We supply instruments to biology and clinical laboratories. They ask us for a bench shaker that warms small sample tubes in a heated block while it swirls them.

1. Hold 24 closed 1.5 ml tubes: body 10.8 mm, rim 13 mm, 41 mm tall, lid tab and hinge reaching 9 mm from the axis. Any tube must lift out by itself.
2. Swirl every tube on a level circle 1.5 to 3 mm across, at any speed from 200 to 900 rpm. The unit must not walk on the bench.
3. Hold any temperature from 10 °C above the room to 90 °C, within 1 °C once steady. Full tubes go from 20 to 90 °C in 10 minutes.
4. Run from 230 V, 50/60 Hz through an IEC 60320 C14 inlet and draw at most 500 W. Meet IEC 61010-1, with over-temperature protection that doesn't rely on the control.
5. Last 10,000 running hours, often unattended.
6. Take at most 280 mm of width, 370 mm of depth without the cord, and 210 mm of height with tubes in. One person carries it: 10 kg at most.
7. Survive a spilt tube and daily wiping with 70% ethanol. Whatever touches the tubes comes off without opening the housing, and stands autoclaving at 121 °C.
8. Work with gloved hands. Fingers must not meet hot metal while loading.
9. We plan 1,500 a year at a factory cost of no more than 420 euros.
10. Our shop mills, turns, cuts and bends sheet, welds, prints and moulds plastics, and assembles electronics. Regular suppliers offer castings, forgings, extrusions, stampings, rubber parts, springs, die-cut sheet, plating and anodising.

# The design

**What the tubes and the clock ask for**

Lids that reach 9 mm from the axis need about 18 mm in one direction, and 13 mm rims need less in the other. I set the wells 16 x 20 mm apart, six by four. The block is then 98 x 76.5 x 41 mm.

I design for 1,000 rpm and 100 °C, to have something in hand. The block is 0.70 kg of aluminium and the plate under it 0.34 kg. With 36 g of water they store about 1.09 kJ/K, so 70 °C takes 76 kJ. A 150 W heater would need 8.5 minutes before any loss, which is too close to 10. At 360 W it is 3.5 minutes, and the whole instrument draws 390 W.

**A circle without twist**

One crank with crossed slides would give the circle, but slides that shuttle over 2 mm fifteen times a second push out their own grease. Three equal cranks need only rolling bearings. They stand in a triangle, at (0, -22) and (±68, 34) mm from the platform's middle, so they never all line up and the plate can't flip over. Each has a 1 mm throw.

Three rigid pins would fight each other over tolerances and heat: an aluminium plate 40 °C warmer than the base grows 0.13 mm over the 136 mm between the rear pins. So the front bearing is pressed into the plate, and the two rear ones sit in O-rings with 0.2 mm of play a side. The rear pins stand 56 mm behind the front one. With the cranks pointing sideways, using up that play would let the farthest well stray 0.2 x 66 / 56 = 0.24 mm or a little more, so the O-rings have to hold the plate centred.

The cranks are turned from C45 and run in 608 ball bearings, two in the base and one in the plate for each. Plain bushes would be cheaper, but not for 10,000 unattended hours.

**Motor beside the cranks**

A motor under the front crank would add its 41 mm body to a 182 mm stack: 223 mm, over the limit of 210. It stands in front instead and drives by belt. Pulleys of 25 and 75 mm pitch bring 4,500 rpm down to 1,500. The plate keeps the cranks in step, so the belt needs no teeth; a 3 mm round polyurethane one, stretched 7%, does it. The motor is brushless, since brushes would wear out within the life asked, and is bought with its driver built in.

**Balancing 1.83 kg**

The moving platform comes to about 1.83 kg. At 1,000 rpm it pulls 1.83 x 0.001 x 105² = 20 N round the circle. The large pulley cancels this. It is steel, with three 20 mm holes on the crank pin's side, worth about 1,820 g mm against 1,830.

The pulley turns about 57 mm below the platform's centre of mass, so a rocking couple of 1.1 N m stays. A second weight at the platform's height would remove it, but would need room round the hot head. I let the base take it. On feet 178 mm apart, 8.5 kg resists 83 N x 0.089 m = 7.4 N m. An aluminium base would also stand, but the body would rock more on its rubber feet. Cast iron gives about 4.3 kg cheaply, and its three bearing wells are bored in one set-up.

**Heat that stays with the tubes**

The block must come off for the autoclave, so heater and sensor can't live in it. They sit under a 6061 plate that stays on the machine, 11 mm thick, with a 3 mm deep seat for the block. Cartridge heaters would need a thicker, heavier plate; a 2 mm mica sheet does not. A stainless plate holds the mica flat.

Two dowels take the shaking force. A silicone sponge under the cover, squeezed from 3 to 2 mm, presses the block down with about 100 N, so it needs no screws of its own. The cover is polypropylene, which stands 121 °C. Its four PEEK bolts stop on brass eyelets, so the plastic is spared their tightening force.

Into plain 12.5 mm openings a 14 mm fingertip, round as a ball, would sink 3.8 mm, with hot metal only 4 mm down. So the cover's openings are 11.8 mm, where it sinks 3.2 mm, and collars 4 mm high put the metal 8 mm down. A tube keeps 0.5 mm a side. With the block at 100 °C, the cover outgrows it at the corner wells by 50 x (52 x 0.00015 - 80 x 0.000023) = 0.3 mm. Play at the bolts and dowels can take 0.3 mm more, but a tube can lean 0.2 mm in its well. The 0.1 mm left won't cover moulding tolerance, so the cover needs closer guiding or wider openings.

Below the plate, a PPS tub and a sponge pad keep heat from the bearings. A bimetal cut-out on the plate opens the heater circuit at 115 °C without the controller.

**Spills round a moving neck**

The platform passes through the deck and orbits there. A rubbing seal or bellows would have to last 540 million turns. Instead the opening has a lip 4.5 mm high, and the tub's eaves reach over it with 1 mm of air all round while the plate stays centred. The power board stands behind the opening, on a raised block.

**Housing and panel**

Bent and painted sheet would need many operations for the sloping front, lip and bosses. At 1,500 a year I choose two injection-moulded shells in PC-ABS V0, with 3 mm walls and 0.6° of draft. The mains parts inside are the reason for the V0 grade.

The front has a bonded polycarbonate face with four capacitive keys, so there are no key gaps to wipe, and one push knob. Inlet and rocker switch snap into the rear wall.

**Processes that serve the price**

The drive plate is laser cut, then bored in one set-up. The motor bracket is one bent blank. Pad, gasket and cushion are die cut. Bearings, belt, motor, switch and encoder are standard goods; the mica heater is bought to our outline.

**Order of assembly**

1. Bearings, cranks and large pulley go into the base, then motor, belt and power board.
2. The drive plate goes on with the cranks pointing the same way, then the moving wire loops are clipped.
3. The lower shell and feet are screwed on, and inlet and switch are wired.
4. The upper shell, with its panel, closes the housing.
5. The heated head is built on the bench, plugged in over the deck and held by four screws from above.
6. Block, cover and bolts follow, then electrical tests and calibration.

**Check against the brief**

- Tubes: met for 24 places. Cold, each is free to lift out while the lids point to the front or rear (9 + 9 mm in a 20 mm pitch); hot, that waits for the cover's new fit. Turned sideways, neighbouring lids can meet; whether one lid direction will do must be asked of the buyer.
- Circle: 2 mm by the throw, but to be tested at the rear wells, where the O-rings' play could bring it down to about 1.5 mm, the least allowed. If they yield that far, the 22.4 mm rear bores must shrink. Speed: 1,500 rpm is geared in; steady running at 200 and 900 rpm is to be tested.
- Walking: to be tested. Full tubes add 60 g, which leaves 0.7 N unbalanced. The large pulley also stands 22 mm ahead of the platform's middle, which twists the unit on the bench with 20 N x 0.022 m = 0.44 N m.
- Heating time, range and 1 °C: to be tested. The sensor reads the plate, so the block lags while heating, and the steady offset must be calibrated.
- Supply: met, C14 inlet and 390 W of the 500 allowed, or 466 W with the mains 10% high. IEC 61010-1: to be tested. The separate cut-out is there; a technician must reset it.
- Life: to be tested; the belt is the doubtful part, then the moving wire loops; the flexing life of both must be worked out with their makers. Changing the belt means removing cover, block, head, upper shell and drive plate.
- Size: met, 249 x 330 x 182 mm with the rocker and tubes, against 280 x 370 x 210. Mass: met, 8.5 kg against 10.
- Spills and wiping: to be tested. The knob's shaft passes an unsealed 8 mm hole, so the panel may be wiped but not flooded. A tube spilt there could reach the board, so the shaft needs a seal, which isn't in the model yet.
- Removal for cleaning: met, four bolts from above. Autoclaving: to be tested.
- Gloves: to be tested. The collars leave 1.8 mm free under the tubes' rims.
- Hot metal: to be tested. The cover hides the block, and at an empty opening a 14 mm fingertip stays 8 - 3.2 = 4.8 mm off the metal. A finger slimmer than 11.8 mm could still reach it; this stays open until empty openings get plugs or a shutter. The cover's top is estimated at 72 °C with the block at 100 °C, still hot to touch. The collars are to be tested with a test finger and gloved hands, also hot, when the cover's growth could pinch the tubes; a thermometer must show the plastic top below the 85 °C that IEC 61010-1 allows for chance contact.
- Cost: not costed; parts, tooling and hours must be priced against the 420 euros before release. The round belt, standard bearings, laser-cut plate and seal-free neck serve it.

design.py (build123d, millimetres) builds the pieces and their assembly, and ends with product, the parts list, where each made piece names the folder of its shop programs. Part 1 of 2:

FILE: design.py
"""Heating block shaker for 24 microtubes: 2 mm orbit on three eccentrics, 360 W."""
from functools import cache
from math import acos, cos, radians, sin, tan

from build123d import *


def corners(x, y):
    return [(-x, -y), (x, -y), (x, y), (-x, y)]


def pair(x, *rest):
    return [(-x, *rest), (x, *rest)]


# Housing
WIDTH, DEPTH, WALL, EDGE_R, DRAFT = 249, 325, 3, 2.5, 0.6
Z_PLINTH, Z_BOTTOM, Z_NOSE, Z_DECK, SLOPE = 17, 22, 67, 125, 35
SEAM_FRONT, SEAM_REAR, SEAM_KNEE, TONGUE = 39, 98, 200, 2.5
PLINTH_W, PLINTH_D, NOTCH_W = 233, 314, 12
GRIP_X, GRIP_Y, GRIP_L, GRIP_TOP = 107, 214, 84, 46
FRONT_SCREWS, Z_POST = pair(57, 10), 48
REAR_SCREWS, Z_TOWER = pair(108, 309), 106
FEET = pair(89, 31) + pair(89, 285)
FOOT_WEB, SLEEVE_D, SLEEVE_L = 6, 7, 8  # the screw stops on a sleeve, with the web squeezed by 1
LIP_H, LIP_T, LIP_GAP, LIP_DROP = 4.5, 1.75, 1, 4  # higher than a puddle stands
REAR = Plane((0, DEPTH, SEAM_REAR), (-1, 0, 0), (0, cos(radians(DRAFT)), -sin(radians(DRAFT))))
INLET_AT, INLET_CUT, SWITCH_AT, SWITCH_CUT = (-80, -43), (27.4, 31.4), (-80, -14), (19.8, 12.9)
ROCKER_SWING, ROCKER_PIVOT, ROCKER_UNDER, STEM_D, STEM_L, STEM_SEAT = 24, 1, 2.5, 4.4, 6, 1
POLES, SWITCH_ROOM, SWITCH_FLOOR, FULCRUM = [(0, -2.7), (0, 2.7)], (14.6, 10.2), -9.8, -8
BLADE_L, BLADE_W, BLADE_T, BLADE_TILT = 12, 2.4, 0.5, 8
PLUNGER_D, PLUNGER_L, TOGGLE_D, TOGGLE_WIRE = 3, 4.5, 2.2, 0.3
PLUNGER_REACH = ((ROCKER_PIVOT - FULCRUM - BLADE_T) * cos(radians(BLADE_TILT)) - PLUNGER_D / 2) / cos(radians(ROCKER_SWING / 2 + BLADE_TILT))
TOGGLE_L = PLUNGER_REACH + STEM_SEAT

# Control panel; places are x and the way up the slope, levels go along its normal
PANEL = Plane((0, 0, Z_NOSE), (1, 0, 0), (0, -sin(radians(SLOPE)), cos(radians(SLOPE))))
FACE_W, FACE_H, FACE_T, FACE_BEVEL, FACE_PLAY, FACE_AT = 217, 68, 1.5, 0.9, (1.2, 0.6), (0, 47.5)
WINDOW_W, WINDOW_H, WINDOW_T, WINDOW_PLAY, WINDOW_AT = 70, 35, 1, 0.6, (-64, 46)
KEY_SIZE, KEY_PITCH, KEY_AT = 10.5, 13, (4, 46)
KEYS = [(KEY_AT[0] + KEY_PITCH * u, KEY_AT[1] + KEY_PITCH * v) for u, v in ((0, 1), (-1, 0), (1, 0), (0, -1))]
KNOB_AT, KNOB_D, KNOB_H, KNOB_GAP, KNOB_PUSH = (75.5, 47.5), 28, 13.5, 1.5, 0.5
BOSSES, BOSS_D, BOSS_L, PILOT_D = [(-106, 19), (-106, 70), (30, 19), (30, 70), (98, FACE_AT[1])], 6, 10, 2.4
PCB_T, PANEL_BOARD = 1.6, (222, 67)
BOARD_LEVEL = -FACE_T - WALL - BOSS_L
SPRING_D, SPRING_WIRE, SPRING_L = 8, 0.5, WALL + BOSS_L
DISPLAY_H, HEADER_H, DISPLAY_BUSHES = 11.5, 2.5, corners(33, 13)
DISPLAY_SCREWS = [(WINDOW_AT[0] + x, WINDOW_AT[1] + y) for x, y in DISPLAY_BUSHES]
SHAFT_L, ENCODER_LUGS = 26.5, [(0, -5.6), (0, 5.6)]
DETENTS, WHEEL_D, WHEEL_Z, WHEEL_TOP, PIP_D = 20, 7, 3, 5.5, 1.5
BALL_D, BALL_PITCH_R, BALL_Z, BALL_SEAT, DETENT_WIRE, DETENT_L = 1.5, 4, 4, 0.5, 0.2, 2.6
BALLS = [Rot(Z=a) * Pos(BALL_PITCH_R, 0, BALL_Z) * Rot(Y=90) for a in (45, 225)]
DOME_D, DOME_T, DOME_RISE, DOME_SEAT = 8.4, 0.08, 0.28, 1

# Drive; places on the platform are taken from its middle, the others from the housing's front, and the cranks point to the rear
PLATFORM_Y, THROW = 191.5, 1
ORBIT_Y = PLATFORM_Y - THROW
CRANKS = [(0, -22), *pair(68, 34)]
WELLS = [(x, ORBIT_Y + y) for x, y in CRANKS]
BEARING_ID, BEARING_OD, BEARING_W, KEEPER = 8, 22, 7, 15  # 608 bearing
Z_FLOOR = Z_PLINTH + WALL
BASE_W, BASE_D, BASE_Y, BASE_T, PAD_H, VENT_Y, POST_L = 200, 294, 167, 7, 10, 60, 10
BALLAST_H, RIB_H, RIBS, FIXTURE_D, FIXTURE_HOLES = 26, 17, pair(93, 120), 6.6, pair(58, 186)
HOUSING_D, HOUSING_H, SEAT_BORE, WELL_BORE, SEAT_LEAD, SPACER_L = 40, 36, 21.99, 18, 0.5, 16
STACK_L = 2 * BEARING_W + SPACER_L
FLOAT_BORE, O_RING_CORD, O_GROOVE_D, O_GROOVE_W = 22.4, 1.5, 24.5, 2
CRANK_D, CRANK_L, COLLAR_D, SHOULDER_D, SHOULDER_L, END_PLAY = 14, 26, 16, 11, 1.5, 0.5
FLAT_Z, FLAT_W, FLAT_DEPTH = 15.5, 6, 1
PULLEY_T, HUB_D, HUB_TOP, PULLEY_LIFT, KEY_WAY_D = 15, 18, 18, 5.5, 6
BALANCE_D, BALANCE_R, BALANCE_ANGLES = 20, 24, (30, 90, 150)
BELT_D, PITCH_BIG, PITCH_SMALL, GROOVE_Z = 3, 75, 25, 3.5
SMALL_T, SMALL_HUB, SMALL_TOP, SMALL_SCREW_Z, MOTOR_SHAFT = 7, 13, 13, 10, 5
MOTOR_Y, MOTOR_D, MOTOR_L, MOTOR_SCREWS = 105, 42, 41, corners(12.7, 12.7)
BRACKET_T, BRACKET_H, BRACKET_IN, BRACKET_OUT, BRACKET_W, BRACKET_SLOTS = 2, 44, 30, 50, 44, corners(43, 12)
DRIVE_T, STANDOFFS, STANDOFF_D, STANDOFF_L = 10, corners(52, 46), 10, 16
POWER_BOARD, POWER_AT, POWER_HOLES = (150, 58), (-14, 288), corners(70, 21) + [(-9, -21), (-24, 21)]
POSTS = [(POWER_AT[0] + x, POWER_AT[1] + y) for x, y in POWER_HOLES]
EARTHS, DRIVE_EARTH, LUG_T, LOCK_T = [(82, 264), (30, 244)], (38, 12), 0.8, 0.5
BLIND_M3, BLIND_M4, DEEP_M4, FIT = 6, 9.4, 12.5, 0.02
CLIP_X, CLIP_REACH, CLIP_W, CLIP_T, MAINS_CLIP, SENSOR_CLIP = 14, 9.5, 9.5, 1.2, 4.8, 3.2
BASE_CLIP_Y, DRIVE_CLIP_Y = 224, 22
BASE_CLIPS, DRIVE_CLIPS = (pair(CLIP_X + CLIP_REACH, y) for y in (BASE_CLIP_Y, DRIVE_CLIP_Y))
TIE_MOUNTS = [(-52, 150), (-36, 196), (-77, 130), (-77, 184)]
Z_BASE = Z_FLOOR + PAD_H
Z_WELL = Z_FLOOR + HOUSING_H
Z_BELT = Z_WELL + PULLEY_LIFT + GROOVE_Z
Z_MOTOR = Z_BASE + BRACKET_H
Z_DRIVE = Z_WELL + CRANK_L

# Heated platform
CARRIER_W, CARRIER_D, CARRIER_FLOOR, CARRIER_BOSS, CARRIER_SCREWS = 126, 118, 2.5, 13, [(-36, -46), (36, 46)]
EAVE_W, EAVE_D, EAVE_T, DRIP_T, DRIP_H = 146, 132, 1.5, 1.2, 3
PLATE_W, PLATE_D, PLATE_T, PLATE_R, PLATE_PLAY = 122, 114, 11, 4, 0.6
CARRIER_H = CARRIER_BOSS + PLATE_T
SEAT_W, SEAT_D, SEAT_DEPTH, SEAT_CHAMFER = 111.5, 77, 3, 1  # takes 98 and 111 x 76.5 blocks
DOWELS, DOWEL_D, DOWEL_L, DOWEL_IN, DOWEL_PLAY, DOWEL_MOUTH, DOWEL_HOLE_L = pair(32, 0), 4, 12, 5, 0.2, 9, 8
HEATER_W, HEATER_D, HEATER_T, PRESSURE_T, HEATER_SCREWS = 100, 72, 2, 1.5, corners(32, 16)
TERMINAL_AT, CUTOUT_AT, PLATE_EARTH, SENSOR_HOLE = (10, -29), (-15, -44), (22, -46), 12
CUTOUT_ROOM = 21  # the cut-out's hexagon comes tight at any angle
PAD_T, GASKET_W, GASKET_T, GASKET_GAP, CUSHION_T, CUSHION_GAP = 8, 3, 2, 1.6, 3, 2
CUSHION_PEGS = corners(45, 20)
BLOCK_W, BLOCK_D, BLOCK_H, BLOCK_R, LIFTER_DEPTH = 98, 76.5, 41, 3, 12
WELL_D, WELL_DEPTH, WELL_RELIEF, WELL_LEAD = 11.1, 30, 5.5, 0.5  # tube 1.5 hole
TUBE_D, TUBE_CONE_L, TUBE_CONE, TUBE_SUNK = 10.8, 18, 10.15, 28.5
TUBES = [(16 * (i - 2.5), 20 * (j - 1.5)) for j in range(4) for i in range(6)]
COVER_W, COVER_D, FLANGE_H, COVER_WALL, COVER_BOLTS = 160, 138, 10, 2.5, corners(44.5, 53)
HOOD_BASE, HOOD_TOP, HOOD_H, HOOD_RIM = (124, 95), (108, 85), 48.5, 2.5
CEILING, RIB_PLAY, EYELET_D, EYELET_L, EYELET_T = HOOD_H - HOOD_RIM - 2, 0.4, 5, 2.4, 0.3
OPENING_D, GUARD_D, GUARD_TOP = 11.8, 14.5, HOOD_H - HOOD_RIM + 4
Z_CARRIER = Z_DRIVE + DRIVE_T + STANDOFF_L
Z_PLATE = Z_CARRIER + CARRIER_BOSS
Z_RIM = Z_PLATE + PLATE_T
Z_BLOCK = Z_RIM - SEAT_DEPTH
Z_COVER = Z_BLOCK + BLOCK_H + CUSHION_GAP - CEILING
Z_TUBE = Z_BLOCK + BLOCK_H - TUBE_SUNK

UP = (Align.CENTER, Align.CENTER, Align.MIN)
DOWN = (Align.CENTER, Align.CENTER, Align.MAX)


def pad(w, d, r, z0, z1, angle=1):
    """A rounded block, w x d at z0, that narrows toward z1 by the draft angle."""
    with BuildPart() as p:
        with BuildSketch(Plane.XY.offset(z0)):
            RectangleRounded(w, d, r)
        extrude(amount=z1 - z0)
        draft(p.faces() - p.faces().filter_by(Axis.Z), Plane((0, 0, z0), z_dir=(0, 0, z1 - z0)), angle)
    return p.part


def turned(*points):
    """A round body from its half section, as (radius, z)."""
    with BuildPart() as p:
        with BuildSketch(Plane.XZ):
            Polygon(*points, align=None)
        revolve(axis=Axis.Z)
    return p.part


def peg(d, z0, z1, angle=0.0):
    """A boss or core pin, d across at z0, that narrows toward z1 by the draft angle."""
    return turned((0, z0), (d / 2, z0), (d / 2 - abs(z1 - z0) * tan(radians(angle)), z1), (0, z1))


def ring(outer, inner, z0, z1):
    return turned((inner / 2, z0), (outer / 2, z0), (outer / 2, z1), (inner / 2, z1))


def walls(way, inset, z1):
    """The housing's four walls, drafted away from the seam: way 1 upward, -1 downward."""
    z0 = SEAM_FRONT - 10 if way > 0 else SEAM_REAR + 15
    front, rear = (way * (z - z0) * tan(radians(DRAFT)) - inset for z in (SEAM_FRONT, SEAM_REAR))
    half = WIDTH / 2 + 0.12 * way
    with BuildPart() as p:
        with BuildSketch(Plane.XY.offset(z0)):
            Polygon(*pair(half + front, -front), *pair(half + rear, DEPTH + rear)[::-1], align=None)
        extrude(amount=z1 - z0)
        draft(p.faces() - p.faces().filter_by(Axis.Z), Plane((0, 0, z0), z_dir=(0, 0, way)), DRAFT)
    return p.part


def below_seam(lift=0.0):
    with BuildPart() as p:
        with BuildSketch(Plane.YZ):
            seam = [(-80, SEAM_FRONT), (WALL, SEAM_FRONT), (SEAM_KNEE, SEAM_REAR), (DEPTH + 80, SEAM_REAR)]
            Polygon((-80, -60), (DEPTH + 80, -60), *[(y, z + lift) for y, z in seam[::-1]], align=None)
        extrude(amount=WIDTH, both=True)
    return p.part


@cache
def rebate():
    """What the upper shell's rim gives up for the lower shell's tongue."""
    with BuildPart() as p:
        add(walls(1, WALL / 2, Z_DECK))
        add(below_seam(TONGUE + 0.3), mode=Mode.INTERSECT)
    return p.part


def board_boss():
    """A boss for the panel board, about the middle of its slanted end; it stands in the line of draw."""
    lean = radians(SLOPE)
    with BuildPart() as p:
        with Locations((0, -BOSS_L * sin(lean) / 2)):
            add(pad(BOSS_D, BOSS_D + BOSS_L * sin(lean), 2.5, -BOSS_D / 2, (BOSS_L + 2.5) / cos(lean), -DRAFT))
        split(bisect_by=Plane((0, 0, 0), z_dir=PANEL.z_dir))
        split(bisect_by=Plane(-PANEL.y_dir * BOSS_D / 2, z_dir=PANEL.y_dir))
    return p.part


def deck_opening(grow, z0, z1, angle):
    room = THROW + LIP_GAP + grow
    return pad(CARRIER_W + 2 * room, CARRIER_D + 2 * room, 5 + room, z0, z1, angle)


@cache
def upper_room():
    """The inside of the upper shell, with its panel floor, screw bosses and ribs"""
    with BuildPart() as p:
        add(walls(1, WALL, Z_DECK - WALL))
        split(bisect_by=PANEL.offset(-WALL), keep=Keep.BOTTOM)
        fillet(p.edges() - p.edges().group_by(Axis.Z)[0], 1)
        with Locations(PANEL * Pos(*FACE_AT)):
            add(pad(FACE_W + 8, FACE_H + 8, 4, 0.5 - WALL, -WALL - FACE_T, 45), mode=Mode.SUBTRACT)
        for places, z, deep in ((FRONT_SCREWS, Z_POST, 22.5), (REAR_SCREWS, Z_TOWER, 16)):
            with Locations(places):
                add(peg(8.2, z, Z_DECK, -DRAFT), mode=Mode.SUBTRACT)
                add(peg(3.45, z - 1, z + deep, 0.5))
        with Locations([PANEL.from_local_coords((*at, BOARD_LEVEL)) for at in BOSSES]):
            add(board_boss(), mode=Mode.SUBTRACT)
        with Locations((0, ORBIT_Y)):  # what passes the lip drips off here, ahead of the power board
            add(deck_opening(LIP_T, Z_DECK, Z_DECK - WALL - LIP_DROP, DRAFT), mode=Mode.SUBTRACT)
        with Locations(pair(85, PLATFORM_Y)):
            add(pad(1.6, 200, 0.5, Z_DECK - WALL - 8, Z_DECK, -DRAFT), mode=Mode.SUBTRACT)
        add(rebate())
    return p.part


@cache
def upper_moulding():
    middle = lambda at: PANEL.from_local_coords((*at, -FACE_T - WALL / 2))
    with BuildPart() as p:
        add(walls(1, 0, Z_DECK))
        split(bisect_by=PANEL, keep=Keep.BOTTOM)
        fillet(p.edges() - p.edges().group_by(Axis.Z)[0], EDGE_R)
        add(below_seam(), mode=Mode.SUBTRACT)
        with Locations((0, ORBIT_Y)):  # deck opening and its spill lip
            add(deck_opening(LIP_T, Z_DECK, Z_DECK + LIP_H, DRAFT))
            add(deck_opening(0, Z_DECK - WALL - LIP_DROP - 1, Z_DECK + LIP_H + 1, -DRAFT), mode=Mode.SUBTRACT)
        add(upper_room(), mode=Mode.SUBTRACT)
        with BuildSketch(PANEL.offset(-FACE_T)) as recess, Locations((0, FACE_AT[1] - FACE_BEVEL / 2)):
            Rectangle(FACE_W + FACE_PLAY[0], FACE_H + FACE_PLAY[1] - FACE_BEVEL)
        extrude(amount=5, mode=Mode.SUBTRACT)
        extrude(recess.sketch, amount=5, dir=(0, 0, 1), mode=Mode.SUBTRACT)
        with Locations(middle(WINDOW_AT)):
            add(pad(WINDOW_W + 6, (WINDOW_H + 8) * cos(radians(SLOPE)), 1, -15, 15, -1), mode=Mode.SUBTRACT)
        with Locations([middle(at) for at in (*KEYS, KNOB_AT)]):
            add(peg(11.5, -7, 7, -1), mode=Mode.SUBTRACT)
    return p.part


def make_upper_shell():
    with BuildPart() as p:
        add(upper_moulding())
        with Locations(PANEL.offset(BOARD_LEVEL)), Locations(BOSSES):  # drilled from inside
            Hole(PILOT_D / 2, BOSS_L - 0.5)
    return p.part


def grip(grow):
    """A recess to carry the shaker by."""
    with BuildPart() as p:
        add(pad(40 + 2 * grow, GRIP_L + 2 * grow, 2 + grow, Z_PLINTH - 1, GRIP_TOP + grow, 1.5))
        fillet(p.edges().group_by(Axis.Z)[-1], 1 + grow)
    return p.part


def notch(grow):
    return pad(NOTCH_W + 2 * grow, 40 + 2 * grow, NOTCH_W / 2 - 0.2 + grow, Z_PLINTH - 1, Z_BOTTOM + grow)


def lower_body(inset):
    with BuildPart() as p:
        add(walls(-1, inset, Z_BOTTOM + inset))
        fillet(p.edges() - p.edges().group_by(Axis.Z)[-1], max(EDGE_R - inset, 1))
        with Locations((0, DEPTH / 2)):
            add(pad(PLINTH_W - 2 * inset, PLINTH_D - 2 * inset, 4 - inset, Z_BOTTOM + inset, Z_PLINTH + inset, 5))
        with Locations(pair(GRIP_X + 20, GRIP_Y)):
            add(grip(inset), mode=Mode.SUBTRACT)
        with Locations([(x, y + NOTCH_W / 2 - 20) for x, y in FRONT_SCREWS]):
            add(notch(inset), mode=Mode.SUBTRACT)
    return p.part


@cache
def lower_room():
    """The inside of the lower shell, with posts and hollow towers for the case screws"""
    with BuildPart() as p:
        add(lower_body(WALL))
        with Locations(FRONT_SCREWS):
            add(peg(9, Z_POST, Z_BOTTOM, -DRAFT), mode=Mode.SUBTRACT)
        with Locations(REAR_SCREWS):
            add(peg(14, Z_TOWER, Z_PLINTH, -DRAFT), mode=Mode.SUBTRACT)
    return p.part


def tower_hollow():
    return peg(9.5, Z_TOWER - WALL, Z_PLINTH - 1, -DRAFT)


def post_hollow():
    return peg(4.5, Z_BOTTOM - 1, Z_POST, -DRAFT)


def make_lower_shell():
    with BuildPart() as rim:
        add(walls(1, WALL / 2 + 0.25, Z_DECK))
        add(below_seam(TONGUE), mode=Mode.INTERSECT)
        add(walls(1, 2 * WALL, Z_DECK))
        add(below_seam())
    with BuildPart() as p:
        add(lower_body(0))
        add(lower_room(), mode=Mode.SUBTRACT)
        add(rim.part, mode=Mode.INTERSECT)
        with Locations(REAR_SCREWS):
            add(tower_hollow(), mode=Mode.SUBTRACT)
            Hole(2.3)
        with Locations(FRONT_SCREWS):
            add(post_hollow(), mode=Mode.SUBTRACT)
        with Locations(FEET):
            Hole(SLEEVE_D / 2 + 0.25)
        with BuildSketch(Plane.XY.offset(Z_PLINTH)):  # air inlet
            with Locations((0, VENT_Y)), GridLocations(7, 0, 15, 1):
                SlotOverall(30, 3, rotation=90)
        extrude(amount=WALL, mode=Mode.SUBTRACT)
        with BuildSketch(REAR):  # air outlet, mains inlet and switch
            with Locations((20, -22)), GridLocations(7, 0, 15, 1):
                SlotOverall(26, 3, rotation=90)
            for at, size in ((INLET_AT, INLET_CUT), (SWITCH_AT, SWITCH_CUT)):
                with Locations(at):
                    Rectangle(*size)
        extrude(amount=WALL + 1, both=True, mode=Mode.SUBTRACT)
    return p.part


def make_foot():
    with BuildPart() as p:
        Cone(11, 13, Z_PLINTH, align=UP)
        fillet(p.edges().group_by(Axis.Z)[0], 1.5)
        add(peg(12, 0, Z_PLINTH - FOOT_WEB, 3), mode=Mode.SUBTRACT)
        Hole(SLEEVE_D / 2 - 0.1)
    return p.part


def on_face(at):
    return (at[0] - FACE_AT[0], at[1] - FACE_AT[1])


def make_panel_face():
    ledge = FACE_T - WINDOW_T
    with BuildPart() as p:
        Box(FACE_W, FACE_H, FACE_T, align=UP)
        chamfer(p.edges().group_by(Axis.Y)[-1].sort_by(Axis.Z)[0], FACE_BEVEL, FACE_T - 0.2, reference=p.faces().sort_by(Axis.Z)[0])
        with Locations(on_face(WINDOW_AT)):  # a ledge carries the window flush
            Box(WINDOW_W + 4, WINDOW_H + 4, 0.7, align=DOWN)
            Box(WINDOW_W - 4, WINDOW_H - 4, 2 * FACE_T, mode=Mode.SUBTRACT)
            with Locations((0, 0, ledge)):
                Box(WINDOW_W + WINDOW_PLAY, WINDOW_H + WINDOW_PLAY, WINDOW_T, align=UP, mode=Mode.SUBTRACT)
        with Locations(on_face(KNOB_AT)):
            Hole(4)
        with BuildSketch(Plane.XY.offset(FACE_T)), Locations([on_face(at) for at in KEYS]):
            Rectangle(KEY_SIZE, KEY_SIZE, rotation=45)
        extrude(amount=0.6, taper=30)
    return p.part


def make_window():
    with BuildPart() as p:
        with BuildSketch():
            RectangleRounded(WINDOW_W, WINDOW_H, 0.5)
        extrude(amount=WINDOW_T)
    return p.part


@cache
def knob_room():
    """The hollow of the knob, round a hub whose three crush ribs grip a 6 mm shaft, 4.5 over its flat"""
    with BuildPart() as p:
        add(peg(KNOB_D - 4.5, 0, KNOB_H - 2.4, 2))
        add(peg(9, 4.5, KNOB_H, -1), mode=Mode.SUBTRACT)
        with BuildSketch():
            Circle(3.05)
            split(bisect_by=Plane.XZ.offset(-1.55))
            with Locations((0, 1.85), *pair(2.37, -2.37)):
                Circle(0.5, mode=Mode.SUBTRACT)
        extrude(amount=BOARD_LEVEL + SHAFT_L - KNOB_GAP)
    return p.part


def make_knob():
    r, band = KNOB_D / 2, 8.5
    with BuildPart() as p:
        add(turned((0, 0), (r, 0), (r - 0.2, band), (r - 0.65, band + 0.5), (r - 0.8, KNOB_H),
                   (r - 2.8, KNOB_H), (r - 3.3, KNOB_H - 0.4), (0, KNOB_H - 0.4)))
        fillet(p.edges().group_by(Axis.Z)[-1].sort_by(SortBy.RADIUS)[-1], 0.6)
        with PolarLocations(r - 0.4, 8):  # grip ribs
            add(peg(1.8, 0, band - 0.2, 1.5))
        add(knob_room(), mode=Mode.SUBTRACT)
    return p.part


def hood(inset, top):
    """The cover's flange and tapered hood, up to the height top."""
    low = FLANGE_H - inset
    size = lambda z: [a + (b - a) * (z - FLANGE_H) / (HOOD_H - FLANGE_H) - 2 * inset for a, b in zip(HOOD_BASE, HOOD_TOP)]
    with BuildPart() as p:
        for z in (low, top):
            with BuildSketch(Plane.XY.offset(z)):
                RectangleRounded(*size(z), 5 - inset)
        loft(ruled=True)
        foot = p.edges().group_by(Axis.Z)[0]
        add(pad(COVER_W - 2 * inset, COVER_D - 2 * inset, 3.5 - inset, 0, low, 1.5))
        fillet([e for e in p.edges() if any((e.center() - f.center()).length < 0.01 for f in foot)], 1.2 + inset)
    return p.part


@cache
def cover_room():
    """The inside of the cover: its ribs run out into the hood's wall and lead it onto the block"""
    fit, low = (BLOCK_W + 2 * RIB_PLAY, BLOCK_D + 2 * RIB_PLAY), FLANGE_H
    with BuildPart() as ribs:
        with Locations(corners(BLOCK_W / 2 + 6, 10)):
            add(pad(16, 1, 0.3, low, CEILING, -0.55))
        with Locations(corners(32, BLOCK_D / 2 + 4)):
            add(pad(1, 12, 0.3, low, CEILING, -0.55))
        for z, size in ((low, [s - 2 * COVER_WALL for s in HOOD_BASE]), (CEILING - 8, [s + 0.2 for s in fit]), (CEILING, fit)):
            with BuildSketch(Plane.XY.offset(z)):
                Rectangle(*size)
        loft(ruled=True, mode=Mode.SUBTRACT)
    with BuildPart() as p:
        add(hood(COVER_WALL, CEILING))
        add(pad(COVER_W - 4, COVER_D - 4, 1.5, 0, FLANGE_H - COVER_WALL, 1.5))
        add(ribs.part, mode=Mode.SUBTRACT)
        with Locations(COVER_BOLTS):
            add(peg(11, Z_RIM + EYELET_T - Z_COVER, FLANGE_H, -1), mode=Mode.SUBTRACT)
        with Locations(CUSHION_PEGS):
            add(peg(3.6, CEILING, CEILING - CUSHION_GAP + 0.4, 1), mode=Mode.SUBTRACT)
    return p.part


def make_block_cover():
    with BuildPart() as p:
        add(hood(0, HOOD_H))
        fillet(p.edges().group_by(Axis.Z)[-1], 0.8)
        fillet([e for e in p.edges().filter_by_position(Axis.Z, FLANGE_H - 0.01, FLANGE_H + 0.01) if max(abs(e.center().X) - COVER_W / 2, abs(e.center().Y) - COVER_D / 2) > -4], 1)
        add(pad(HOOD_TOP[0] - 5, HOOD_TOP[1] - 5, 2.5, HOOD_H, HOOD_H - HOOD_RIM, 5), mode=Mode.SUBTRACT)
        add(cover_room(), mode=Mode.SUBTRACT)
        with Locations(TUBES):
            add(peg(GUARD_D, CEILING + 1, GUARD_TOP, 1))  # collars keep fingertips off the hot block
            add(peg(OPENING_D, GUARD_TOP + 1, CEILING - 1, -DRAFT), mode=Mode.SUBTRACT)
        with Locations(COVER_BOLTS):
            add(peg(8, Z_RIM + EYELET_L - EYELET_T - Z_COVER, FLANGE_H + 2, -1), mode=Mode.SUBTRACT)
            Cylinder(EYELET_D / 2, FLANGE_H, align=UP, mode=Mode.SUBTRACT)
    return p.part


def make_block_cushion():
    """Silicone sponge, squeezed by a third: it presses the block down with about 100 N, hot or cold,
    keeps the cover's top off the metal, and keeps spills on the block"""
    with BuildPart() as p:
        with BuildSketch():
            RectangleRounded(BLOCK_W + 1.6, BLOCK_D + 1.6, BLOCK_R)
            with Locations(pair(24, 0)):
                RectangleRounded(44, 72, 6, mode=Mode.SUBTRACT)
            with Locations(CUSHION_PEGS):
                RectangleRounded(9.2, 9.2, 3)
                Circle(1.5, mode=Mode.SUBTRACT)
        extrude(amount=CUSHION_T)
    return p.part


def cone_level(d):
    """Where a well's cone, which is the tube's own, is d across; from the block's top."""
    return TUBE_CONE_L - TUBE_SUNK + (d - TUBE_D) / 2 / tan(radians(TUBE_CONE))


def well():
    """The tube stands on its cone, with its tip free in a drilled relief"""
    r, tip = WELL_D / 2, WELL_RELIEF / 2
    return turned((0, -WELL_DEPTH), (tip, 1 - WELL_DEPTH), (tip, cone_level(WELL_RELIEF)), (r, cone_level(WELL_D)), (r, -WELL_LEAD), (r + WELL_LEAD, 0), (0, 0))


def make_block():
    with BuildPart() as p:
        with BuildSketch():
            RectangleRounded(BLOCK_W, BLOCK_D, BLOCK_R)
        extrude(amount=BLOCK_H)
        with Locations([(x, y, BLOCK_H) for x, y in TUBES]):
            add(well(), mode=Mode.SUBTRACT)
        with Locations((0, 0, BLOCK_H)):  # M5, for a screw-in block lifter
            Hole(2.5, LIFTER_DEPTH)
        with Locations(Rot(X=180)), Locations(DOWELS):
            CounterSinkHole((DOWEL_D + DOWEL_PLAY) / 2, DOWEL_MOUTH / 2, DOWEL_HOLE_L, 90)
    return p.part


def make_heating_plate():
    with BuildPart() as p:
        with BuildSketch():
            RectangleRounded(PLATE_W, PLATE_D, PLATE_R)
        extrude(amount=PLATE_T)
        with BuildSketch(Plane.XY.offset(PLATE_T)):
            RectangleRounded(SEAT_W, SEAT_D, BLOCK_R + 0.25)
        extrude(amount=-SEAT_DEPTH, mode=Mode.SUBTRACT)
        chamfer(p.faces().sort_by(Axis.Z)[-1].inner_wires()[0].edges(), SEAT_CHAMFER)
        with Locations(Plane.XY.offset(PLATE_T)):
            with Locations(STANDOFFS):
                CounterSinkHole(2.25, 4.5, counter_sink_angle=90)
            with Locations(COVER_BOLTS):
                Hole(2, BLIND_M4)
            with Locations(DOWELS):
                Hole((DOWEL_D - FIT) / 2, SEAT_DEPTH + DOWEL_IN + 0.7)
        with Locations(HEATER_SCREWS + [(0, 0)]):
            Hole(1.5, BLIND_M3)
        with Locations(CUTOUT_AT, PLATE_EARTH, *CARRIER_SCREWS):
            Hole(2, BLIND_M4)
    return p.part


def heater_outline():
    with BuildSketch() as s:
        RectangleRounded(HEATER_W, HEATER_D, 3)
        Circle(SENSOR_HOLE / 2, mode=Mode.SUBTRACT)
        with Locations(HEATER_SCREWS):
            Circle(1.7, mode=Mode.SUBTRACT)
        with Locations(CUTOUT_AT):
            Circle(CUTOUT_ROOM / 2, mode=Mode.SUBTRACT)
    return s.sketch


def make_pressure_plate():
    with BuildPart() as p:
        with BuildSketch():
            add(heater_outline())
            with Locations((TERMINAL_AT[0], -HEATER_D / 2)):
                RectangleRounded(26, 30, 2, mode=Mode.SUBTRACT)
        extrude(amount=PRESSURE_T)
    return p.part


def wire_ways():
    """The openings under the heater's terminals and under the sensor."""
    with BuildSketch() as s:
        with Locations((3, -37.3)):
            RectangleRounded(60, 32.6, 4)
        Circle(SENSOR_HOLE / 2)
    return s.sketch


def make_insulation_pad():
    """Silicone sponge, squeezed under the pressure plate"""
    with BuildPart() as p:
        with BuildSketch():
            RectangleRounded(PLATE_W - 7, HEATER_D + 8, 2)
            add(wire_ways(), mode=Mode.SUBTRACT)
            with Locations(HEATER_SCREWS):
                Circle(PAD_T / 2, mode=Mode.SUBTRACT)
        extrude(amount=PAD_T)
    return p.part


@cache
def carrier_room():
    w, d, ledge = PLATE_W + PLATE_PLAY, PLATE_D + PLATE_PLAY, CARRIER_BOSS - GASKET_GAP
    with BuildPart() as p:
        add(pad(w - 2 * GASKET_W, d - 2 * GASKET_W, 1.5, ledge, CARRIER_FLOOR, DRAFT))
        fillet(p.edges().group_by(Axis.Z)[0], 0.5)
        add(pad(w, d, PLATE_R + PLATE_PLAY / 2, ledge, CARRIER_H, -DRAFT))
        with Locations(STANDOFFS + CARRIER_SCREWS):
            add(peg(9, CARRIER_BOSS, 0, -1), mode=Mode.SUBTRACT)
            add(peg(4.4, 0, CARRIER_BOSS, -DRAFT))
    return p.part


def make_carrier():
    """A tub for the heating plate, with eaves and a drip edge that reach over the deck's lip"""
    step, eave = CARRIER_BOSS - GASKET_GAP - 2, CARRIER_H - EAVE_T
    with BuildPart() as p:
        add(pad(EAVE_W, EAVE_D, 6, CARRIER_H, CARRIER_H - DRIP_H))
        add(pad(EAVE_W - 2 * DRIP_T, EAVE_D - 2 * DRIP_T, 6 - DRIP_T, eave, step, -1), mode=Mode.SUBTRACT)
        add(pad(CARRIER_W, CARRIER_D, 6, eave, step, DRAFT))
        add(pad(CARRIER_W - 5, CARRIER_D - 5, 3.5, step, 0))
        fillet(p.edges().group_by(Axis.Z)[0], 2)
        add(carrier_room(), mode=Mode.SUBTRACT)
        extrude(wire_ways(), amount=CARRIER_FLOOR + 0.5, mode=Mode.SUBTRACT)
    return p.part


def make_plate_gasket():
    """Squeezed by a fifth between the heating plate and the carrier's ledge"""
    with BuildPart() as p:
        with BuildSketch():
            RectangleRounded(PLATE_W, PLATE_D, PLATE_R)
            RectangleRounded(PLATE_W - 2 * GASKET_W, PLATE_D - 2 * GASKET_W, 1.5, mode=Mode.SUBTRACT)
        extrude(amount=GASKET_T)
    return p.part


def make_standoff():
    with BuildPart() as p:
        Cylinder(STANDOFF_D / 2, STANDOFF_L, align=UP)
        chamfer(p.edges().filter_by(GeomType.CIRCLE), 0.3)
        Hole(2)
    return p.part


def drive_outline():
    with BuildSketch() as s:
        Polygon(*pair(59, -54), *pair(92, 54)[::-1], align=None)
        fillet(s.vertices().group_by(Axis.Y)[-1], 16)
        fillet(s.vertices().group_by(Axis.Y)[0], 8)
        with Locations((0, DRIVE_CLIP_Y + 26)):  # the wires' loops hang in this notch, and a driver reaches the clips below
            RectangleRounded(84, 40, 8, mode=Mode.SUBTRACT)
        with Locations((0, -64)):
            RectangleRounded(84, 40, 8, mode=Mode.SUBTRACT)
    return s.sketch


DRIVE_THREADS = [(x, y - KEEPER) for x, y in CRANKS] + DRIVE_CLIPS + [DRIVE_EARTH]


def make_drive_plate():
    """The driven crank's bearing is pressed in; the idlers' float on O-rings, which take up tolerance and heat growth"""
    with BuildPart() as p:
        extrude(drive_outline(), amount=DRIVE_T)
        for at, bore in zip(CRANKS, (SEAT_BORE, FLOAT_BORE, FLOAT_BORE)):
            with Locations(Pos(*at) * Rot(X=180)):
                CounterSinkHole(bore / 2, bore / 2 + SEAT_LEAD, BEARING_W, 90)
                Hole(WELL_BORE / 2)
        with Locations([(*at, BEARING_W / 2) for at in CRANKS[1:]]):
            Cylinder(O_GROOVE_D / 2, O_GROOVE_W, mode=Mode.SUBTRACT)
        with Locations(STANDOFFS):
            Hole(2.25)
        with Locations(DRIVE_THREADS):
            Hole(2)
    return p.part


BRACKET_SCREWS = [(x, MOTOR_Y + y) for x, y in BRACKET_SLOTS]
WELL_KEEPERS = [(x, y - KEEPER) for x, y in WELLS]
PAD_THREADS = BRACKET_SCREWS + BASE_CLIPS + EARTHS


def base_casting(stock=0, under=0):
    """The base, with stock on the faces that are machined. The block under the power board
    lifts that clear of drips, and brings the centre of mass between the grips."""
    with BuildPart() as p:
        with Locations((0, BASE_Y, -under)):
            Box(BASE_W + 40, BASE_D + 40, BASE_T + under, align=UP)
        with Locations(WELLS):
            add(peg(HOUSING_D, HOUSING_H + stock, 0, -2))
        with Locations(RIBS):
            add(pad(5, 156, 2, RIB_H, 0, -2))
        with Locations((POWER_AT[0] - 8, POWER_AT[1] + 4)):
            add(pad(POWER_BOARD[0] + 18, POWER_BOARD[1] + 4, 6, BALLAST_H + stock, 0, -2))
        for size, places in (((20, BRACKET_W + 2), pair(BRACKET_OUT - 9, MOTOR_Y)), ((60, 13), [(0, BASE_CLIP_Y)]), ((13, 13), EARTHS)):
            with Locations(places):
                add(pad(*size, 3, PAD_H + stock, 0, -2))
        fillet([e for w in p.faces().filter_by(Axis.Z).sort_by(Axis.Z)[1].inner_wires() for e in w.edges()], 2.5)
        with Locations((0, BASE_Y)):
            add(pad(BASE_W, BASE_D, 12, -under, 2 * HOUSING_H, 1.5), mode=Mode.INTERSECT)
        for size, y in (((148, 80), VENT_Y - 22), ((44, 48), MOTOR_Y + 7)):  # open over the air inlet and under the motor
            with Locations((0, y)):
                add(pad(*size, 10, -under, PAD_H, -2), mode=Mode.SUBTRACT)
    return p.part


def make_base():  # the three bearing wells are bored in one set-up
    with BuildPart() as p:
        add(base_casting())
        with Locations(Plane.XY.offset(HOUSING_H)):
            with Locations(WELLS):
                CounterSinkHole(SEAT_BORE / 2, SEAT_BORE / 2 + SEAT_LEAD, STACK_L, 90)
                Hole(WELL_BORE / 2)
            with Locations(WELL_KEEPERS):
                Hole(2, DEEP_M4)
        with Locations(Plane.XY.offset(BALLAST_H)), Locations(POSTS):
            Hole(1.5, POST_L)
        with Locations(PAD_THREADS):
            Hole(2)
        with Locations(FEET):
            Hole(2.5, DEEP_M4)
        with Locations(FIXTURE_HOLES):
            Hole(FIXTURE_D / 2)
    return p.part


JOURNAL_D, JOURNAL_L, PIN_L = BEARING_ID - 0.01, STACK_L - END_PLAY, BEARING_W - END_PLAY  # g6, short so that the end screws clamp the rings


def make_eccentric():
    r, s, body, top = JOURNAL_D / 2, SHOULDER_D / 2, (CRANK_D - FIT) / 2, CRANK_L - SHOULDER_L
    with BuildPart() as p:
        add(turned((0, -JOURNAL_L), (r - 0.4, -JOURNAL_L), (r, 0.4 - JOURNAL_L), (r, 0), (s, 0), (s, SHOULDER_L),
                   (COLLAR_D / 2, SHOULDER_L), (COLLAR_D / 2, PULLEY_LIFT), (body, PULLEY_LIFT), (body, top), (0, top)))
        with Locations((0, THROW, CRANK_L)):
            add(turned((0, -SHOULDER_L), (s, -SHOULDER_L), (s, 0), (r, 0), (r, PIN_L - 0.4), (r - 0.4, PIN_L), (0, PIN_L)))
        with Locations((0, THROW, CRANK_L + PIN_L), (0, 0, -JOURNAL_L)):
            Hole(2, DEEP_M4)
        with Locations((0, CRANK_D / 2, FLAT_Z)):  # the flat sets the weight opposite the pin
            Box(CRANK_D, 2 * FLAT_DEPTH, FLAT_W, mode=Mode.SUBTRACT)
    return p.part


def sheave(pitch, thick, hub, top, bore):
    """A pulley for the round belt, with its hub on top."""
    with BuildPart() as p:
        Cylinder((pitch + BELT_D) / 2, thick, align=UP)
        Cylinder(hub / 2, top, align=UP)
        with BuildSketch(Plane.XZ), Locations((pitch / 2 + BELT_D, GROOVE_Z)):
            SlotCenterToCenter(2 * BELT_D, BELT_D)
        revolve(axis=Axis.Z, mode=Mode.SUBTRACT)
        Hole(bore / 2)
    return p.part


def make_weighted_pulley():
    """Holes on the pin's side leave the other side heavy by the platform's mass times its throw"""
    with BuildPart() as p:
        add(sheave(PITCH_BIG, PULLEY_T, HUB_D, HUB_TOP, CRANK_D))
        with Locations([Rot(Z=a) * Pos(BALANCE_R, 0) for a in BALANCE_ANGLES]):
            Hole(BALANCE_D / 2)
        with Locations(Pos(0, BALANCE_R, FLAT_Z - PULLEY_LIFT) * Rot(X=90)):  # the set screw goes in through the rim and the middle hole
            Cylinder(2, BALANCE_R, align=UP, mode=Mode.SUBTRACT)
            Cylinder(KEY_WAY_D / 2, BALANCE_R, align=DOWN, mode=Mode.SUBTRACT)
    return p.part


def make_motor_pulley():
    with BuildPart() as p:
        add(sheave(PITCH_SMALL, SMALL_T, SMALL_HUB, SMALL_TOP, MOTOR_SHAFT))
        with Locations(Plane.XZ), Locations((0, SMALL_SCREW_Z)):
            Cylinder(1.5, SMALL_HUB, align=UP, mode=Mode.SUBTRACT)
    return p.part


def bracket_holes(slots):
    with BuildSketch() as s:
        Circle(11.25)
        with Locations(MOTOR_SCREWS):
            Circle(1.7)
        with Locations(slots):
            SlotOverall(9.5, 4.5, rotation=90)
    return s.sketch


def make_motor_bracket():  # slotted, to tension the belt
    t = BRACKET_T
    half = [(BRACKET_IN + t / 2, BRACKET_H - t / 2), (BRACKET_IN + t / 2, t / 2), (BRACKET_OUT + t, t / 2)]
    with BuildPart() as p:
        with BuildSketch(Plane.XZ):
            with BuildLine():
                FilletPolyline(*[(-x, z) for x, z in half[::-1]], *half, radius=1.5 * t)
                offset(amount=t / 2, kind=Kind.ARC)
            make_face()
            Rectangle(2 * BRACKET_OUT, 3 * BRACKET_H, mode=Mode.INTERSECT)
        extrude(amount=BRACKET_W / 2, both=True)
        extrude(bracket_holes(BRACKET_SLOTS), amount=BRACKET_H, mode=Mode.SUBTRACT)
    return p.part


def board(size, holes):
    with BuildPart() as p:
        with BuildSketch():
            RectangleRounded(*size, 2)
            with Locations(holes):
                Circle(1.6, mode=Mode.SUBTRACT)
        extrude(amount=PCB_T)
    return p.part


PANEL_HOLES = [on_face(at) for at in BOSSES + DISPLAY_SCREWS]


def make_power_board():
    return board(POWER_BOARD, POWER_HOLES)


def make_panel_board():
    with BuildPart() as p:
        add(board(PANEL_BOARD, PANEL_HOLES))
        with Locations(on_face(KNOB_AT)), Locations(ENCODER_LUGS):
            Hole(1.3)
    return p.part


def make_touch_spring():
    return ring(SPRING_D, SPRING_D - 2 * SPRING_WIRE, 0, SPRING_L)



def make_tube():
    """A closed 1.5 ml tube, standing on its tip."""
    with BuildPart() as p:
        with BuildSketch(Plane.XZ):
            with BuildLine():
                tip = JernArc((0, 0), (1, 0), 2.6, 80)
                Polyline(tip @ 1, (5.4, 18), (5.4, 38.3), (6.5, 38.3), (6.5, 39.5), (0, 39.5), (0, 0))
            make_face()
        revolve(axis=Axis.Z)
        add(turned((0, 1), (1.6, 2), (4.5, 18), (4.5, 39.5), (0, 39.5)), mode=Mode.SUBTRACT)
        with BuildSketch(Plane.XY.offset(39.5)):  # cap with its thumb tab
            Circle(6.4)
            Polygon((-2.2, -8.8), (2.2, -8.8), (5.3, -3.5), (-5.3, -3.5), align=None)
        extrude(amount=1.2)
        with Locations((0, 7.2, 39.5)):  # hinge
            Box(4, 3, 2.4)
    return p.part


def make_belt():
    span = WELLS[0][1] - MOTOR_Y
    a = acos((PITCH_BIG - PITCH_SMALL) / 2 / span)
    big, small = (pair(d / 2 * sin(a), y - d / 2 * cos(a)) for d, y in ((PITCH_BIG, span), (PITCH_SMALL, 0)))
    with BuildPart() as p:
        with BuildLine() as path:
            run = Line(small[1], big[1])
            ThreePointArc(big[1], (0, span + PITCH_BIG / 2), big[0])
            Line(big[0], small[0])
            ThreePointArc(small[0], (0, -PITCH_SMALL / 2), small[1])
        with BuildSketch(Plane(run @ 0, z_dir=run % 0)):
            Circle(BELT_D / 2)
        sweep(path=path.wire())
    return p.part


def make_motor():
    with BuildPart() as p:
        with BuildSketch():
            Rectangle(MOTOR_D, MOTOR_D)
            Circle(25, mode=Mode.INTERSECT)
        extrude(amount=MOTOR_L)
        Cylinder(11, BRACKET_T, align=DOWN)
        Hole(MOTOR_SHAFT / 2 + 0.03, MOTOR_L - 4)
        with Locations(MOTOR_SCREWS):
            Hole(1.5, 5)
    return p.part


def make_motor_shaft():
    with BuildPart() as p:
        add(peg(MOTOR_SHAFT - FIT, -20, MOTOR_L - 4))
        with Locations((0, -MOTOR_SHAFT / 2, -20)):
            Box(MOTOR_SHAFT, 1, 17, align=UP, mode=Mode.SUBTRACT)
    return p.part


HEATER_TABS, CUTOUT_TABS, SWITCH_TABS, INLET_TABS = pair(6, 0), pair(6, 0), corners(5, 3.7), [*pair(7, 0), (0, 9)]
EARTH_TAB = (5.5, 0)


def tab(length):
    """A 4.8 mm blade that points to -z."""
    with BuildPart() as p:
        Box(0.8, 4.8, length, align=DOWN)
    return p.part


def make_heater():
    with BuildPart() as p:
        extrude(heater_outline(), amount=-HEATER_T)
        with Locations(TERMINAL_AT):
            Box(22, 12, 13, align=DOWN)
            with Locations(HEATER_TABS):
                add(tab(21))
    return p.part


def make_cut_out():
    with BuildPart() as p:
        add(turned((0, 4.5), (2, 4.5), (2, 0), (8, 0), (8, -13), (0, -13)))
        with BuildSketch():
            RegularPolygon(8.1, 6, major_radius=False)
        extrude(amount=-3)
        Cylinder(1.5, 17, align=DOWN)  # reset button
        with Locations(CUTOUT_TABS):
            add(tab(21))
    return p.part


def make_earth_tab():
    with BuildPart() as p:
        Cylinder(4.5, LUG_T, align=DOWN)
        Box(EARTH_TAB[0], 4.8, LUG_T, align=(Align.MIN, Align.CENTER, Align.MAX))
        Hole(2.15)
        with Locations(EARTH_TAB):
            add(tab(21))
    return p.part


def make_sensor():
    with BuildPart() as p:
        add(turned((0, 4.5), (1.5, 4.5), (1.5, 0), (2, 0), (2, -10), (0, -10)))
        with BuildSketch():
            RegularPolygon(3, 6, major_radius=False)
        extrude(amount=-6)
    return p.part


def snap_in(cut, depth, bezel):
    """The body of a panel part: a bezel on z = 0, and a barb at each side behind the wall."""
    w, h = cut[0] - 0.2, cut[1] - 0.2
    with BuildPart() as p:
        Box(w, h, depth, align=DOWN)
        Box(w + bezel, h + bezel, 2, align=UP)
        with BuildSketch(Plane.XZ):
            Polygon(*pair(w / 2, -WALL - 5), *pair(w / 2 + 0.6, -WALL - 0.05)[::-1], align=None)
        extrude(amount=3, both=True)
        with Locations([(x, 0, -1) for x, _ in pair(w / 2 - 1.3, 0)]):
            Box(1, 8, depth, align=DOWN, mode=Mode.SUBTRACT)
    return p.part


def make_mains_inlet():
    """IEC 60320 C14 with a fuse drawer."""
    with BuildPart() as p:
        add(snap_in(INLET_CUT, 20, 3.5))
        with BuildSketch(Plane.XY.offset(2)):
            Polygon((-12, -3), (12, -3), (12, 8), (7, 13.5), (-7, 13.5), (-12, 8), align=None)
        extrude(amount=-17, mode=Mode.SUBTRACT)
        for at, length in (((-7, 3), 12), ((7, 3), 12), ((0, 7), 15)):
            with Locations((*at, -15)):
                Box(2, 4, length, align=UP)
        with Locations((0, -10, 2)):
            Box(22, 8, 1, align=UP)
        with Locations([(*at, -20) for at in INLET_TABS]):
            add(tab(8))
    return p.part


def gable(length, width, ridge, floor, pitch):
    """A wall along x whose top falls from its ridge to both ends, at the angle pitch."""
    eaves = ridge - length / 2 * tan(radians(pitch))
    with BuildPart() as p:
        with BuildSketch(Plane.XZ):
            Polygon(*pair(length / 2, floor), (length / 2, eaves), (0, ridge), (-length / 2, eaves), align=None)
        extrude(amount=width / 2, both=True)
    return p.part


def make_switch_body():
    with BuildPart() as rests:  # a pole's fixed contact, fulcrum and idle rest
        add(gable(BLADE_L, BLADE_W, FULCRUM, SWITCH_FLOOR, BLADE_TILT))
        with Locations(pair(2.2, 0, SWITCH_FLOOR)):
            Box(3.6, BLADE_W, FULCRUM - SWITCH_FLOOR, align=UP, mode=Mode.SUBTRACT)
    with BuildPart() as p:
        add(snap_in(SWITCH_CUT, 11, 2))
        with Locations((0, 0, 2)):
            Box(*SWITCH_ROOM, 2 - SWITCH_FLOOR, align=DOWN, mode=Mode.SUBTRACT)
        # the wall between the poles stops the rocker at both ends
        add(gable(SWITCH_ROOM[0], 0.8, ROCKER_PIVOT - ROCKER_UNDER / cos(radians(ROCKER_SWING / 2)), SWITCH_FLOOR, ROCKER_SWING / 2))
        with Locations(POLES):
            add(rests.part)
        with Locations(Pos(0, 0, ROCKER_PIVOT) * Rot(X=90)):
            Cylinder(0.8, 12, mode=Mode.SUBTRACT)
        with Locations([(*at, -11) for at in SWITCH_TABS]):
            add(tab(8))
    return p.part


def make_switch_rocker():
    with BuildPart() as p:
        with BuildSketch(Plane.XZ):
            Polygon(*pair(6, -ROCKER_UNDER), (6.4, 2.8), (0, 1.8), (-6.4, 2.8), align=None)
        extrude(amount=5, both=True)
        Cylinder(0.75, 11.9, rotation=(90, 0, 0))
        with Locations(POLES):  # a stem for each pole's plunger and spring
            add(peg(STEM_D, 0, -STEM_L))
            add(peg(PLUNGER_D + 0.1, STEM_SEAT, -STEM_L), mode=Mode.SUBTRACT)
    return p.part


def make_switch_plunger():
    """A cup for the spring, about the centre of its round nose."""
    with BuildPart() as p:
        Sphere(PLUNGER_D / 2)
        Cylinder(PLUNGER_D / 2, PLUNGER_L, align=UP)
        Cylinder((TOGGLE_D + 0.1) / 2, PLUNGER_L, align=UP, mode=Mode.SUBTRACT)
    return p.part


def make_contact_blade():
    """A see-saw about its fulcrum."""
    with BuildPart() as p:
        add(gable(BLADE_L, BLADE_W, BLADE_T, SWITCH_FLOOR - FULCRUM, BLADE_TILT))
        add(gable(BLADE_L, BLADE_W, 0, SWITCH_FLOOR - FULCRUM, BLADE_TILT), mode=Mode.SUBTRACT)
    return p.part

def make_display():
    with BuildPart() as p:
        with Locations((0, 0, HEADER_H)):
            Box(WINDOW_W + 4, WINDOW_H + 4, DISPLAY_H - HEADER_H, align=UP)
        with Locations(DISPLAY_BUSHES):
            Cylinder(2.75, HEADER_H, align=UP)
            Hole(1.5, 4.5)
    return p.part


def make_encoder():
    with BuildPart() as p:
        Box(12, 12, 6.5, align=UP)
        Cylinder(3.5, 11.5, align=UP)
        add(peg(6.06, WHEEL_TOP, 12), mode=Mode.SUBTRACT)
        add(peg(WHEEL_D + 0.3, WHEEL_Z - KNOB_PUSH, WHEEL_TOP), mode=Mode.SUBTRACT)  # its floor and ceiling stop the push
        with Locations(BALLS):
            add(peg(BALL_D + 0.1, -BALL_D, BALL_SEAT + DETENT_L), mode=Mode.SUBTRACT)
        add(peg(PIP_D + 0.3, DOME_SEAT, WHEEL_Z), mode=Mode.SUBTRACT)
        add(peg(DOME_D + 0.2, DOME_SEAT, DOME_SEAT + 2 * DOME_RISE), mode=Mode.SUBTRACT)
        # the dome's rim lies on a ledge, and its crown snaps through to the contact below
        add(peg(DOME_D - 0.4, DOME_SEAT + DOME_RISE - KNOB_PUSH, DOME_SEAT), mode=Mode.SUBTRACT)
        with Locations(ENCODER_LUGS):
            Box(2.4, 0.4, 3, align=DOWN)
    return p.part


def make_encoder_shaft():
    with BuildPart() as p:
        add(peg(6, WHEEL_TOP, SHAFT_L))
        with Locations((0, 3, SHAFT_L)):
            Box(6, 3, 10, align=DOWN, mode=Mode.SUBTRACT)
        add(peg(WHEEL_D, WHEEL_Z, WHEEL_TOP))
        with PolarLocations(BALL_PITCH_R, DETENTS, 180 / DETENTS):  # flutes for the detent balls
            add(peg(BALL_D, WHEEL_Z, WHEEL_TOP), mode=Mode.SUBTRACT)
        add(peg(PIP_D, DOME_SEAT + DOME_RISE + DOME_T, WHEEL_Z))  # it stands on the dome
    return p.part


def make_encoder_dome():
    with BuildPart() as p:
        with BuildSketch(Plane.XZ):
            with BuildLine():
                under = TangentArc((0, DOME_RISE), (DOME_D / 2, 0), tangent=(1, 0))
                over = TangentArc((0, DOME_RISE + DOME_T), (DOME_D / 2, DOME_T), tangent=(1, 0))
                Line(under @ 0, over @ 0)
                Line(under @ 1, over @ 1)
            make_face()
        revolve(axis=Axis.Z)
    return p.part


def make_board_post():
    with BuildPart() as p:
        with BuildSketch():
            RegularPolygon(2.75, 6, major_radius=False)
        extrude(amount=POST_L)
        Hole(1.5)
        add(peg(3, -6, POST_L - 7))
    return p.part


def bearing_ring(outer, inner):
    with BuildPart() as p:
        add(ring(outer, inner, 0, BEARING_W))
        chamfer(p.edges().filter_by(GeomType.CIRCLE), 0.3)
    return p.part


def make_tie_mount():
    with BuildPart() as p:
        Box(19, 19, 1.5, align=UP)
        Box(7, 7, 4.5, align=UP)
        with Locations((0, 0, 1.5)):
            Box(7, 4, 1.8, align=UP, mode=Mode.SUBTRACT)
    return p.part


def p_clip(d):
    """Its loop lies along y over the origin, its foot points to +x."""
    r = d / 2 + CLIP_T
    with BuildPart() as p:
        with BuildSketch(Plane.XZ):
            Rectangle(CLIP_REACH + CLIP_W / 2, 2 * CLIP_T, align=Align.MIN)
            with Locations((0, r)):
                Circle(r)
                Circle(d / 2, mode=Mode.SUBTRACT)
        extrude(amount=CLIP_W / 2, both=True)
        with Locations((CLIP_REACH, 0)):
            Hole(2.15)
    return p.part


def make_eyelet():
    with BuildPart() as p:
        add(ring(7.5, EYELET_D - 2 * EYELET_T, 0, EYELET_L))
        add(ring(8, EYELET_D, EYELET_T, EYELET_L - EYELET_T), mode=Mode.SUBTRACT)
    return p.part


def pan_screw(d, length, point=0.12):
    r, head, high = d / 2, {2.9: 2.75, 3: 2.8, 4: 4, 4.2: 4, 5: 4.75}[d], {2.9: 2.4, 3: 2.4, 4: 3.1, 4.2: 3.5, 5: 3.7}[d]
    return turned((0, -length), (max(r - point * d, 0.4), -length), (r, point * d - length), (r, 0), (head, 0), (head, 0.45 * high), (0.6 * head, high), (0, high))


def flat_screw(d, length):
    return turned((0, -length), (d / 2, -length), (d / 2, -0.62 * d), (1.12 * d, 0), (0, 0))


def make_cover_bolt():
    with BuildPart() as p:
        add(turned((0, -8), (2, -8), (2, 0), (3.5, 0), (3.5, 3.6), (3.1, 4), (0, 4)))
        with BuildSketch(Plane.XY.offset(4)):
            RegularPolygon(1.5, 6, major_radius=False)
        extrude(amount=-2.2, mode=Mode.SUBTRACT)
    return p.part


if __name__ == "__main__":
    FLIP = Rot(X=180)
    platform = lambda z, x=0, y=0: Pos(x, PLATFORM_Y + y, z)
    panel = lambda at, level: PANEL.location * Pos(*at, level)
    rear = lambda at, level=0: REAR.location * Pos(*at, level)
    m3x5, m3x6, m3x8, m4x10, washer = pan_screw(3, 5), pan_screw(3, 6), pan_screw(3, 8), pan_screw(4, 10), ring(12, 4.3, 0, 1)
    inner, outer = bearing_ring(12.5, BEARING_ID), bearing_ring(BEARING_OD, 13)
    bearings = [Pos(x, y, Z_WELL - deep) for deep in (STACK_L, BEARING_W) for x, y in WELLS] + [platform(Z_DRIVE, *at) for at in CRANKS]
    ends = [Pos(x, y, Z_WELL - STACK_L) * FLIP for x, y in WELLS] + [platform(Z_DRIVE + BEARING_W, *at) for at in CRANKS]
    keepers = [platform(Z_DRIVE, x, y - KEEPER) * FLIP for x, y in CRANKS] + [Pos(*at, Z_WELL) for at in WELL_KEEPERS]
    earths = [*[Pos(*at, Z_BASE) for at in EARTHS], platform(Z_DRIVE + DRIVE_T, *DRIVE_EARTH), platform(Z_PLATE, *PLATE_EARTH) * FLIP]
    anchors = [Pos(0, BASE_CLIP_Y, Z_BASE), platform(Z_DRIVE + DRIVE_T, 0, DRIVE_CLIP_Y)]
    Z_SMALL, Z_PRESSURE, Z_BOARD = Z_BELT + GROOVE_Z, Z_PLATE - HEATER_T - PRESSURE_T, Z_FLOOR + BALLAST_H + POST_L
    eccentric, foot, standoff, tube, bolt = make_eccentric(), make_foot(), make_standoff(), make_tube(), make_cover_bolt()
    spring, mount, post, eyelet = make_touch_spring(), make_tie_mount(), make_board_post(), make_eyelet()
    rocker = rear(SWITCH_AT, ROCKER_PIVOT) * Rot(Y=ROCKER_SWING / 2)
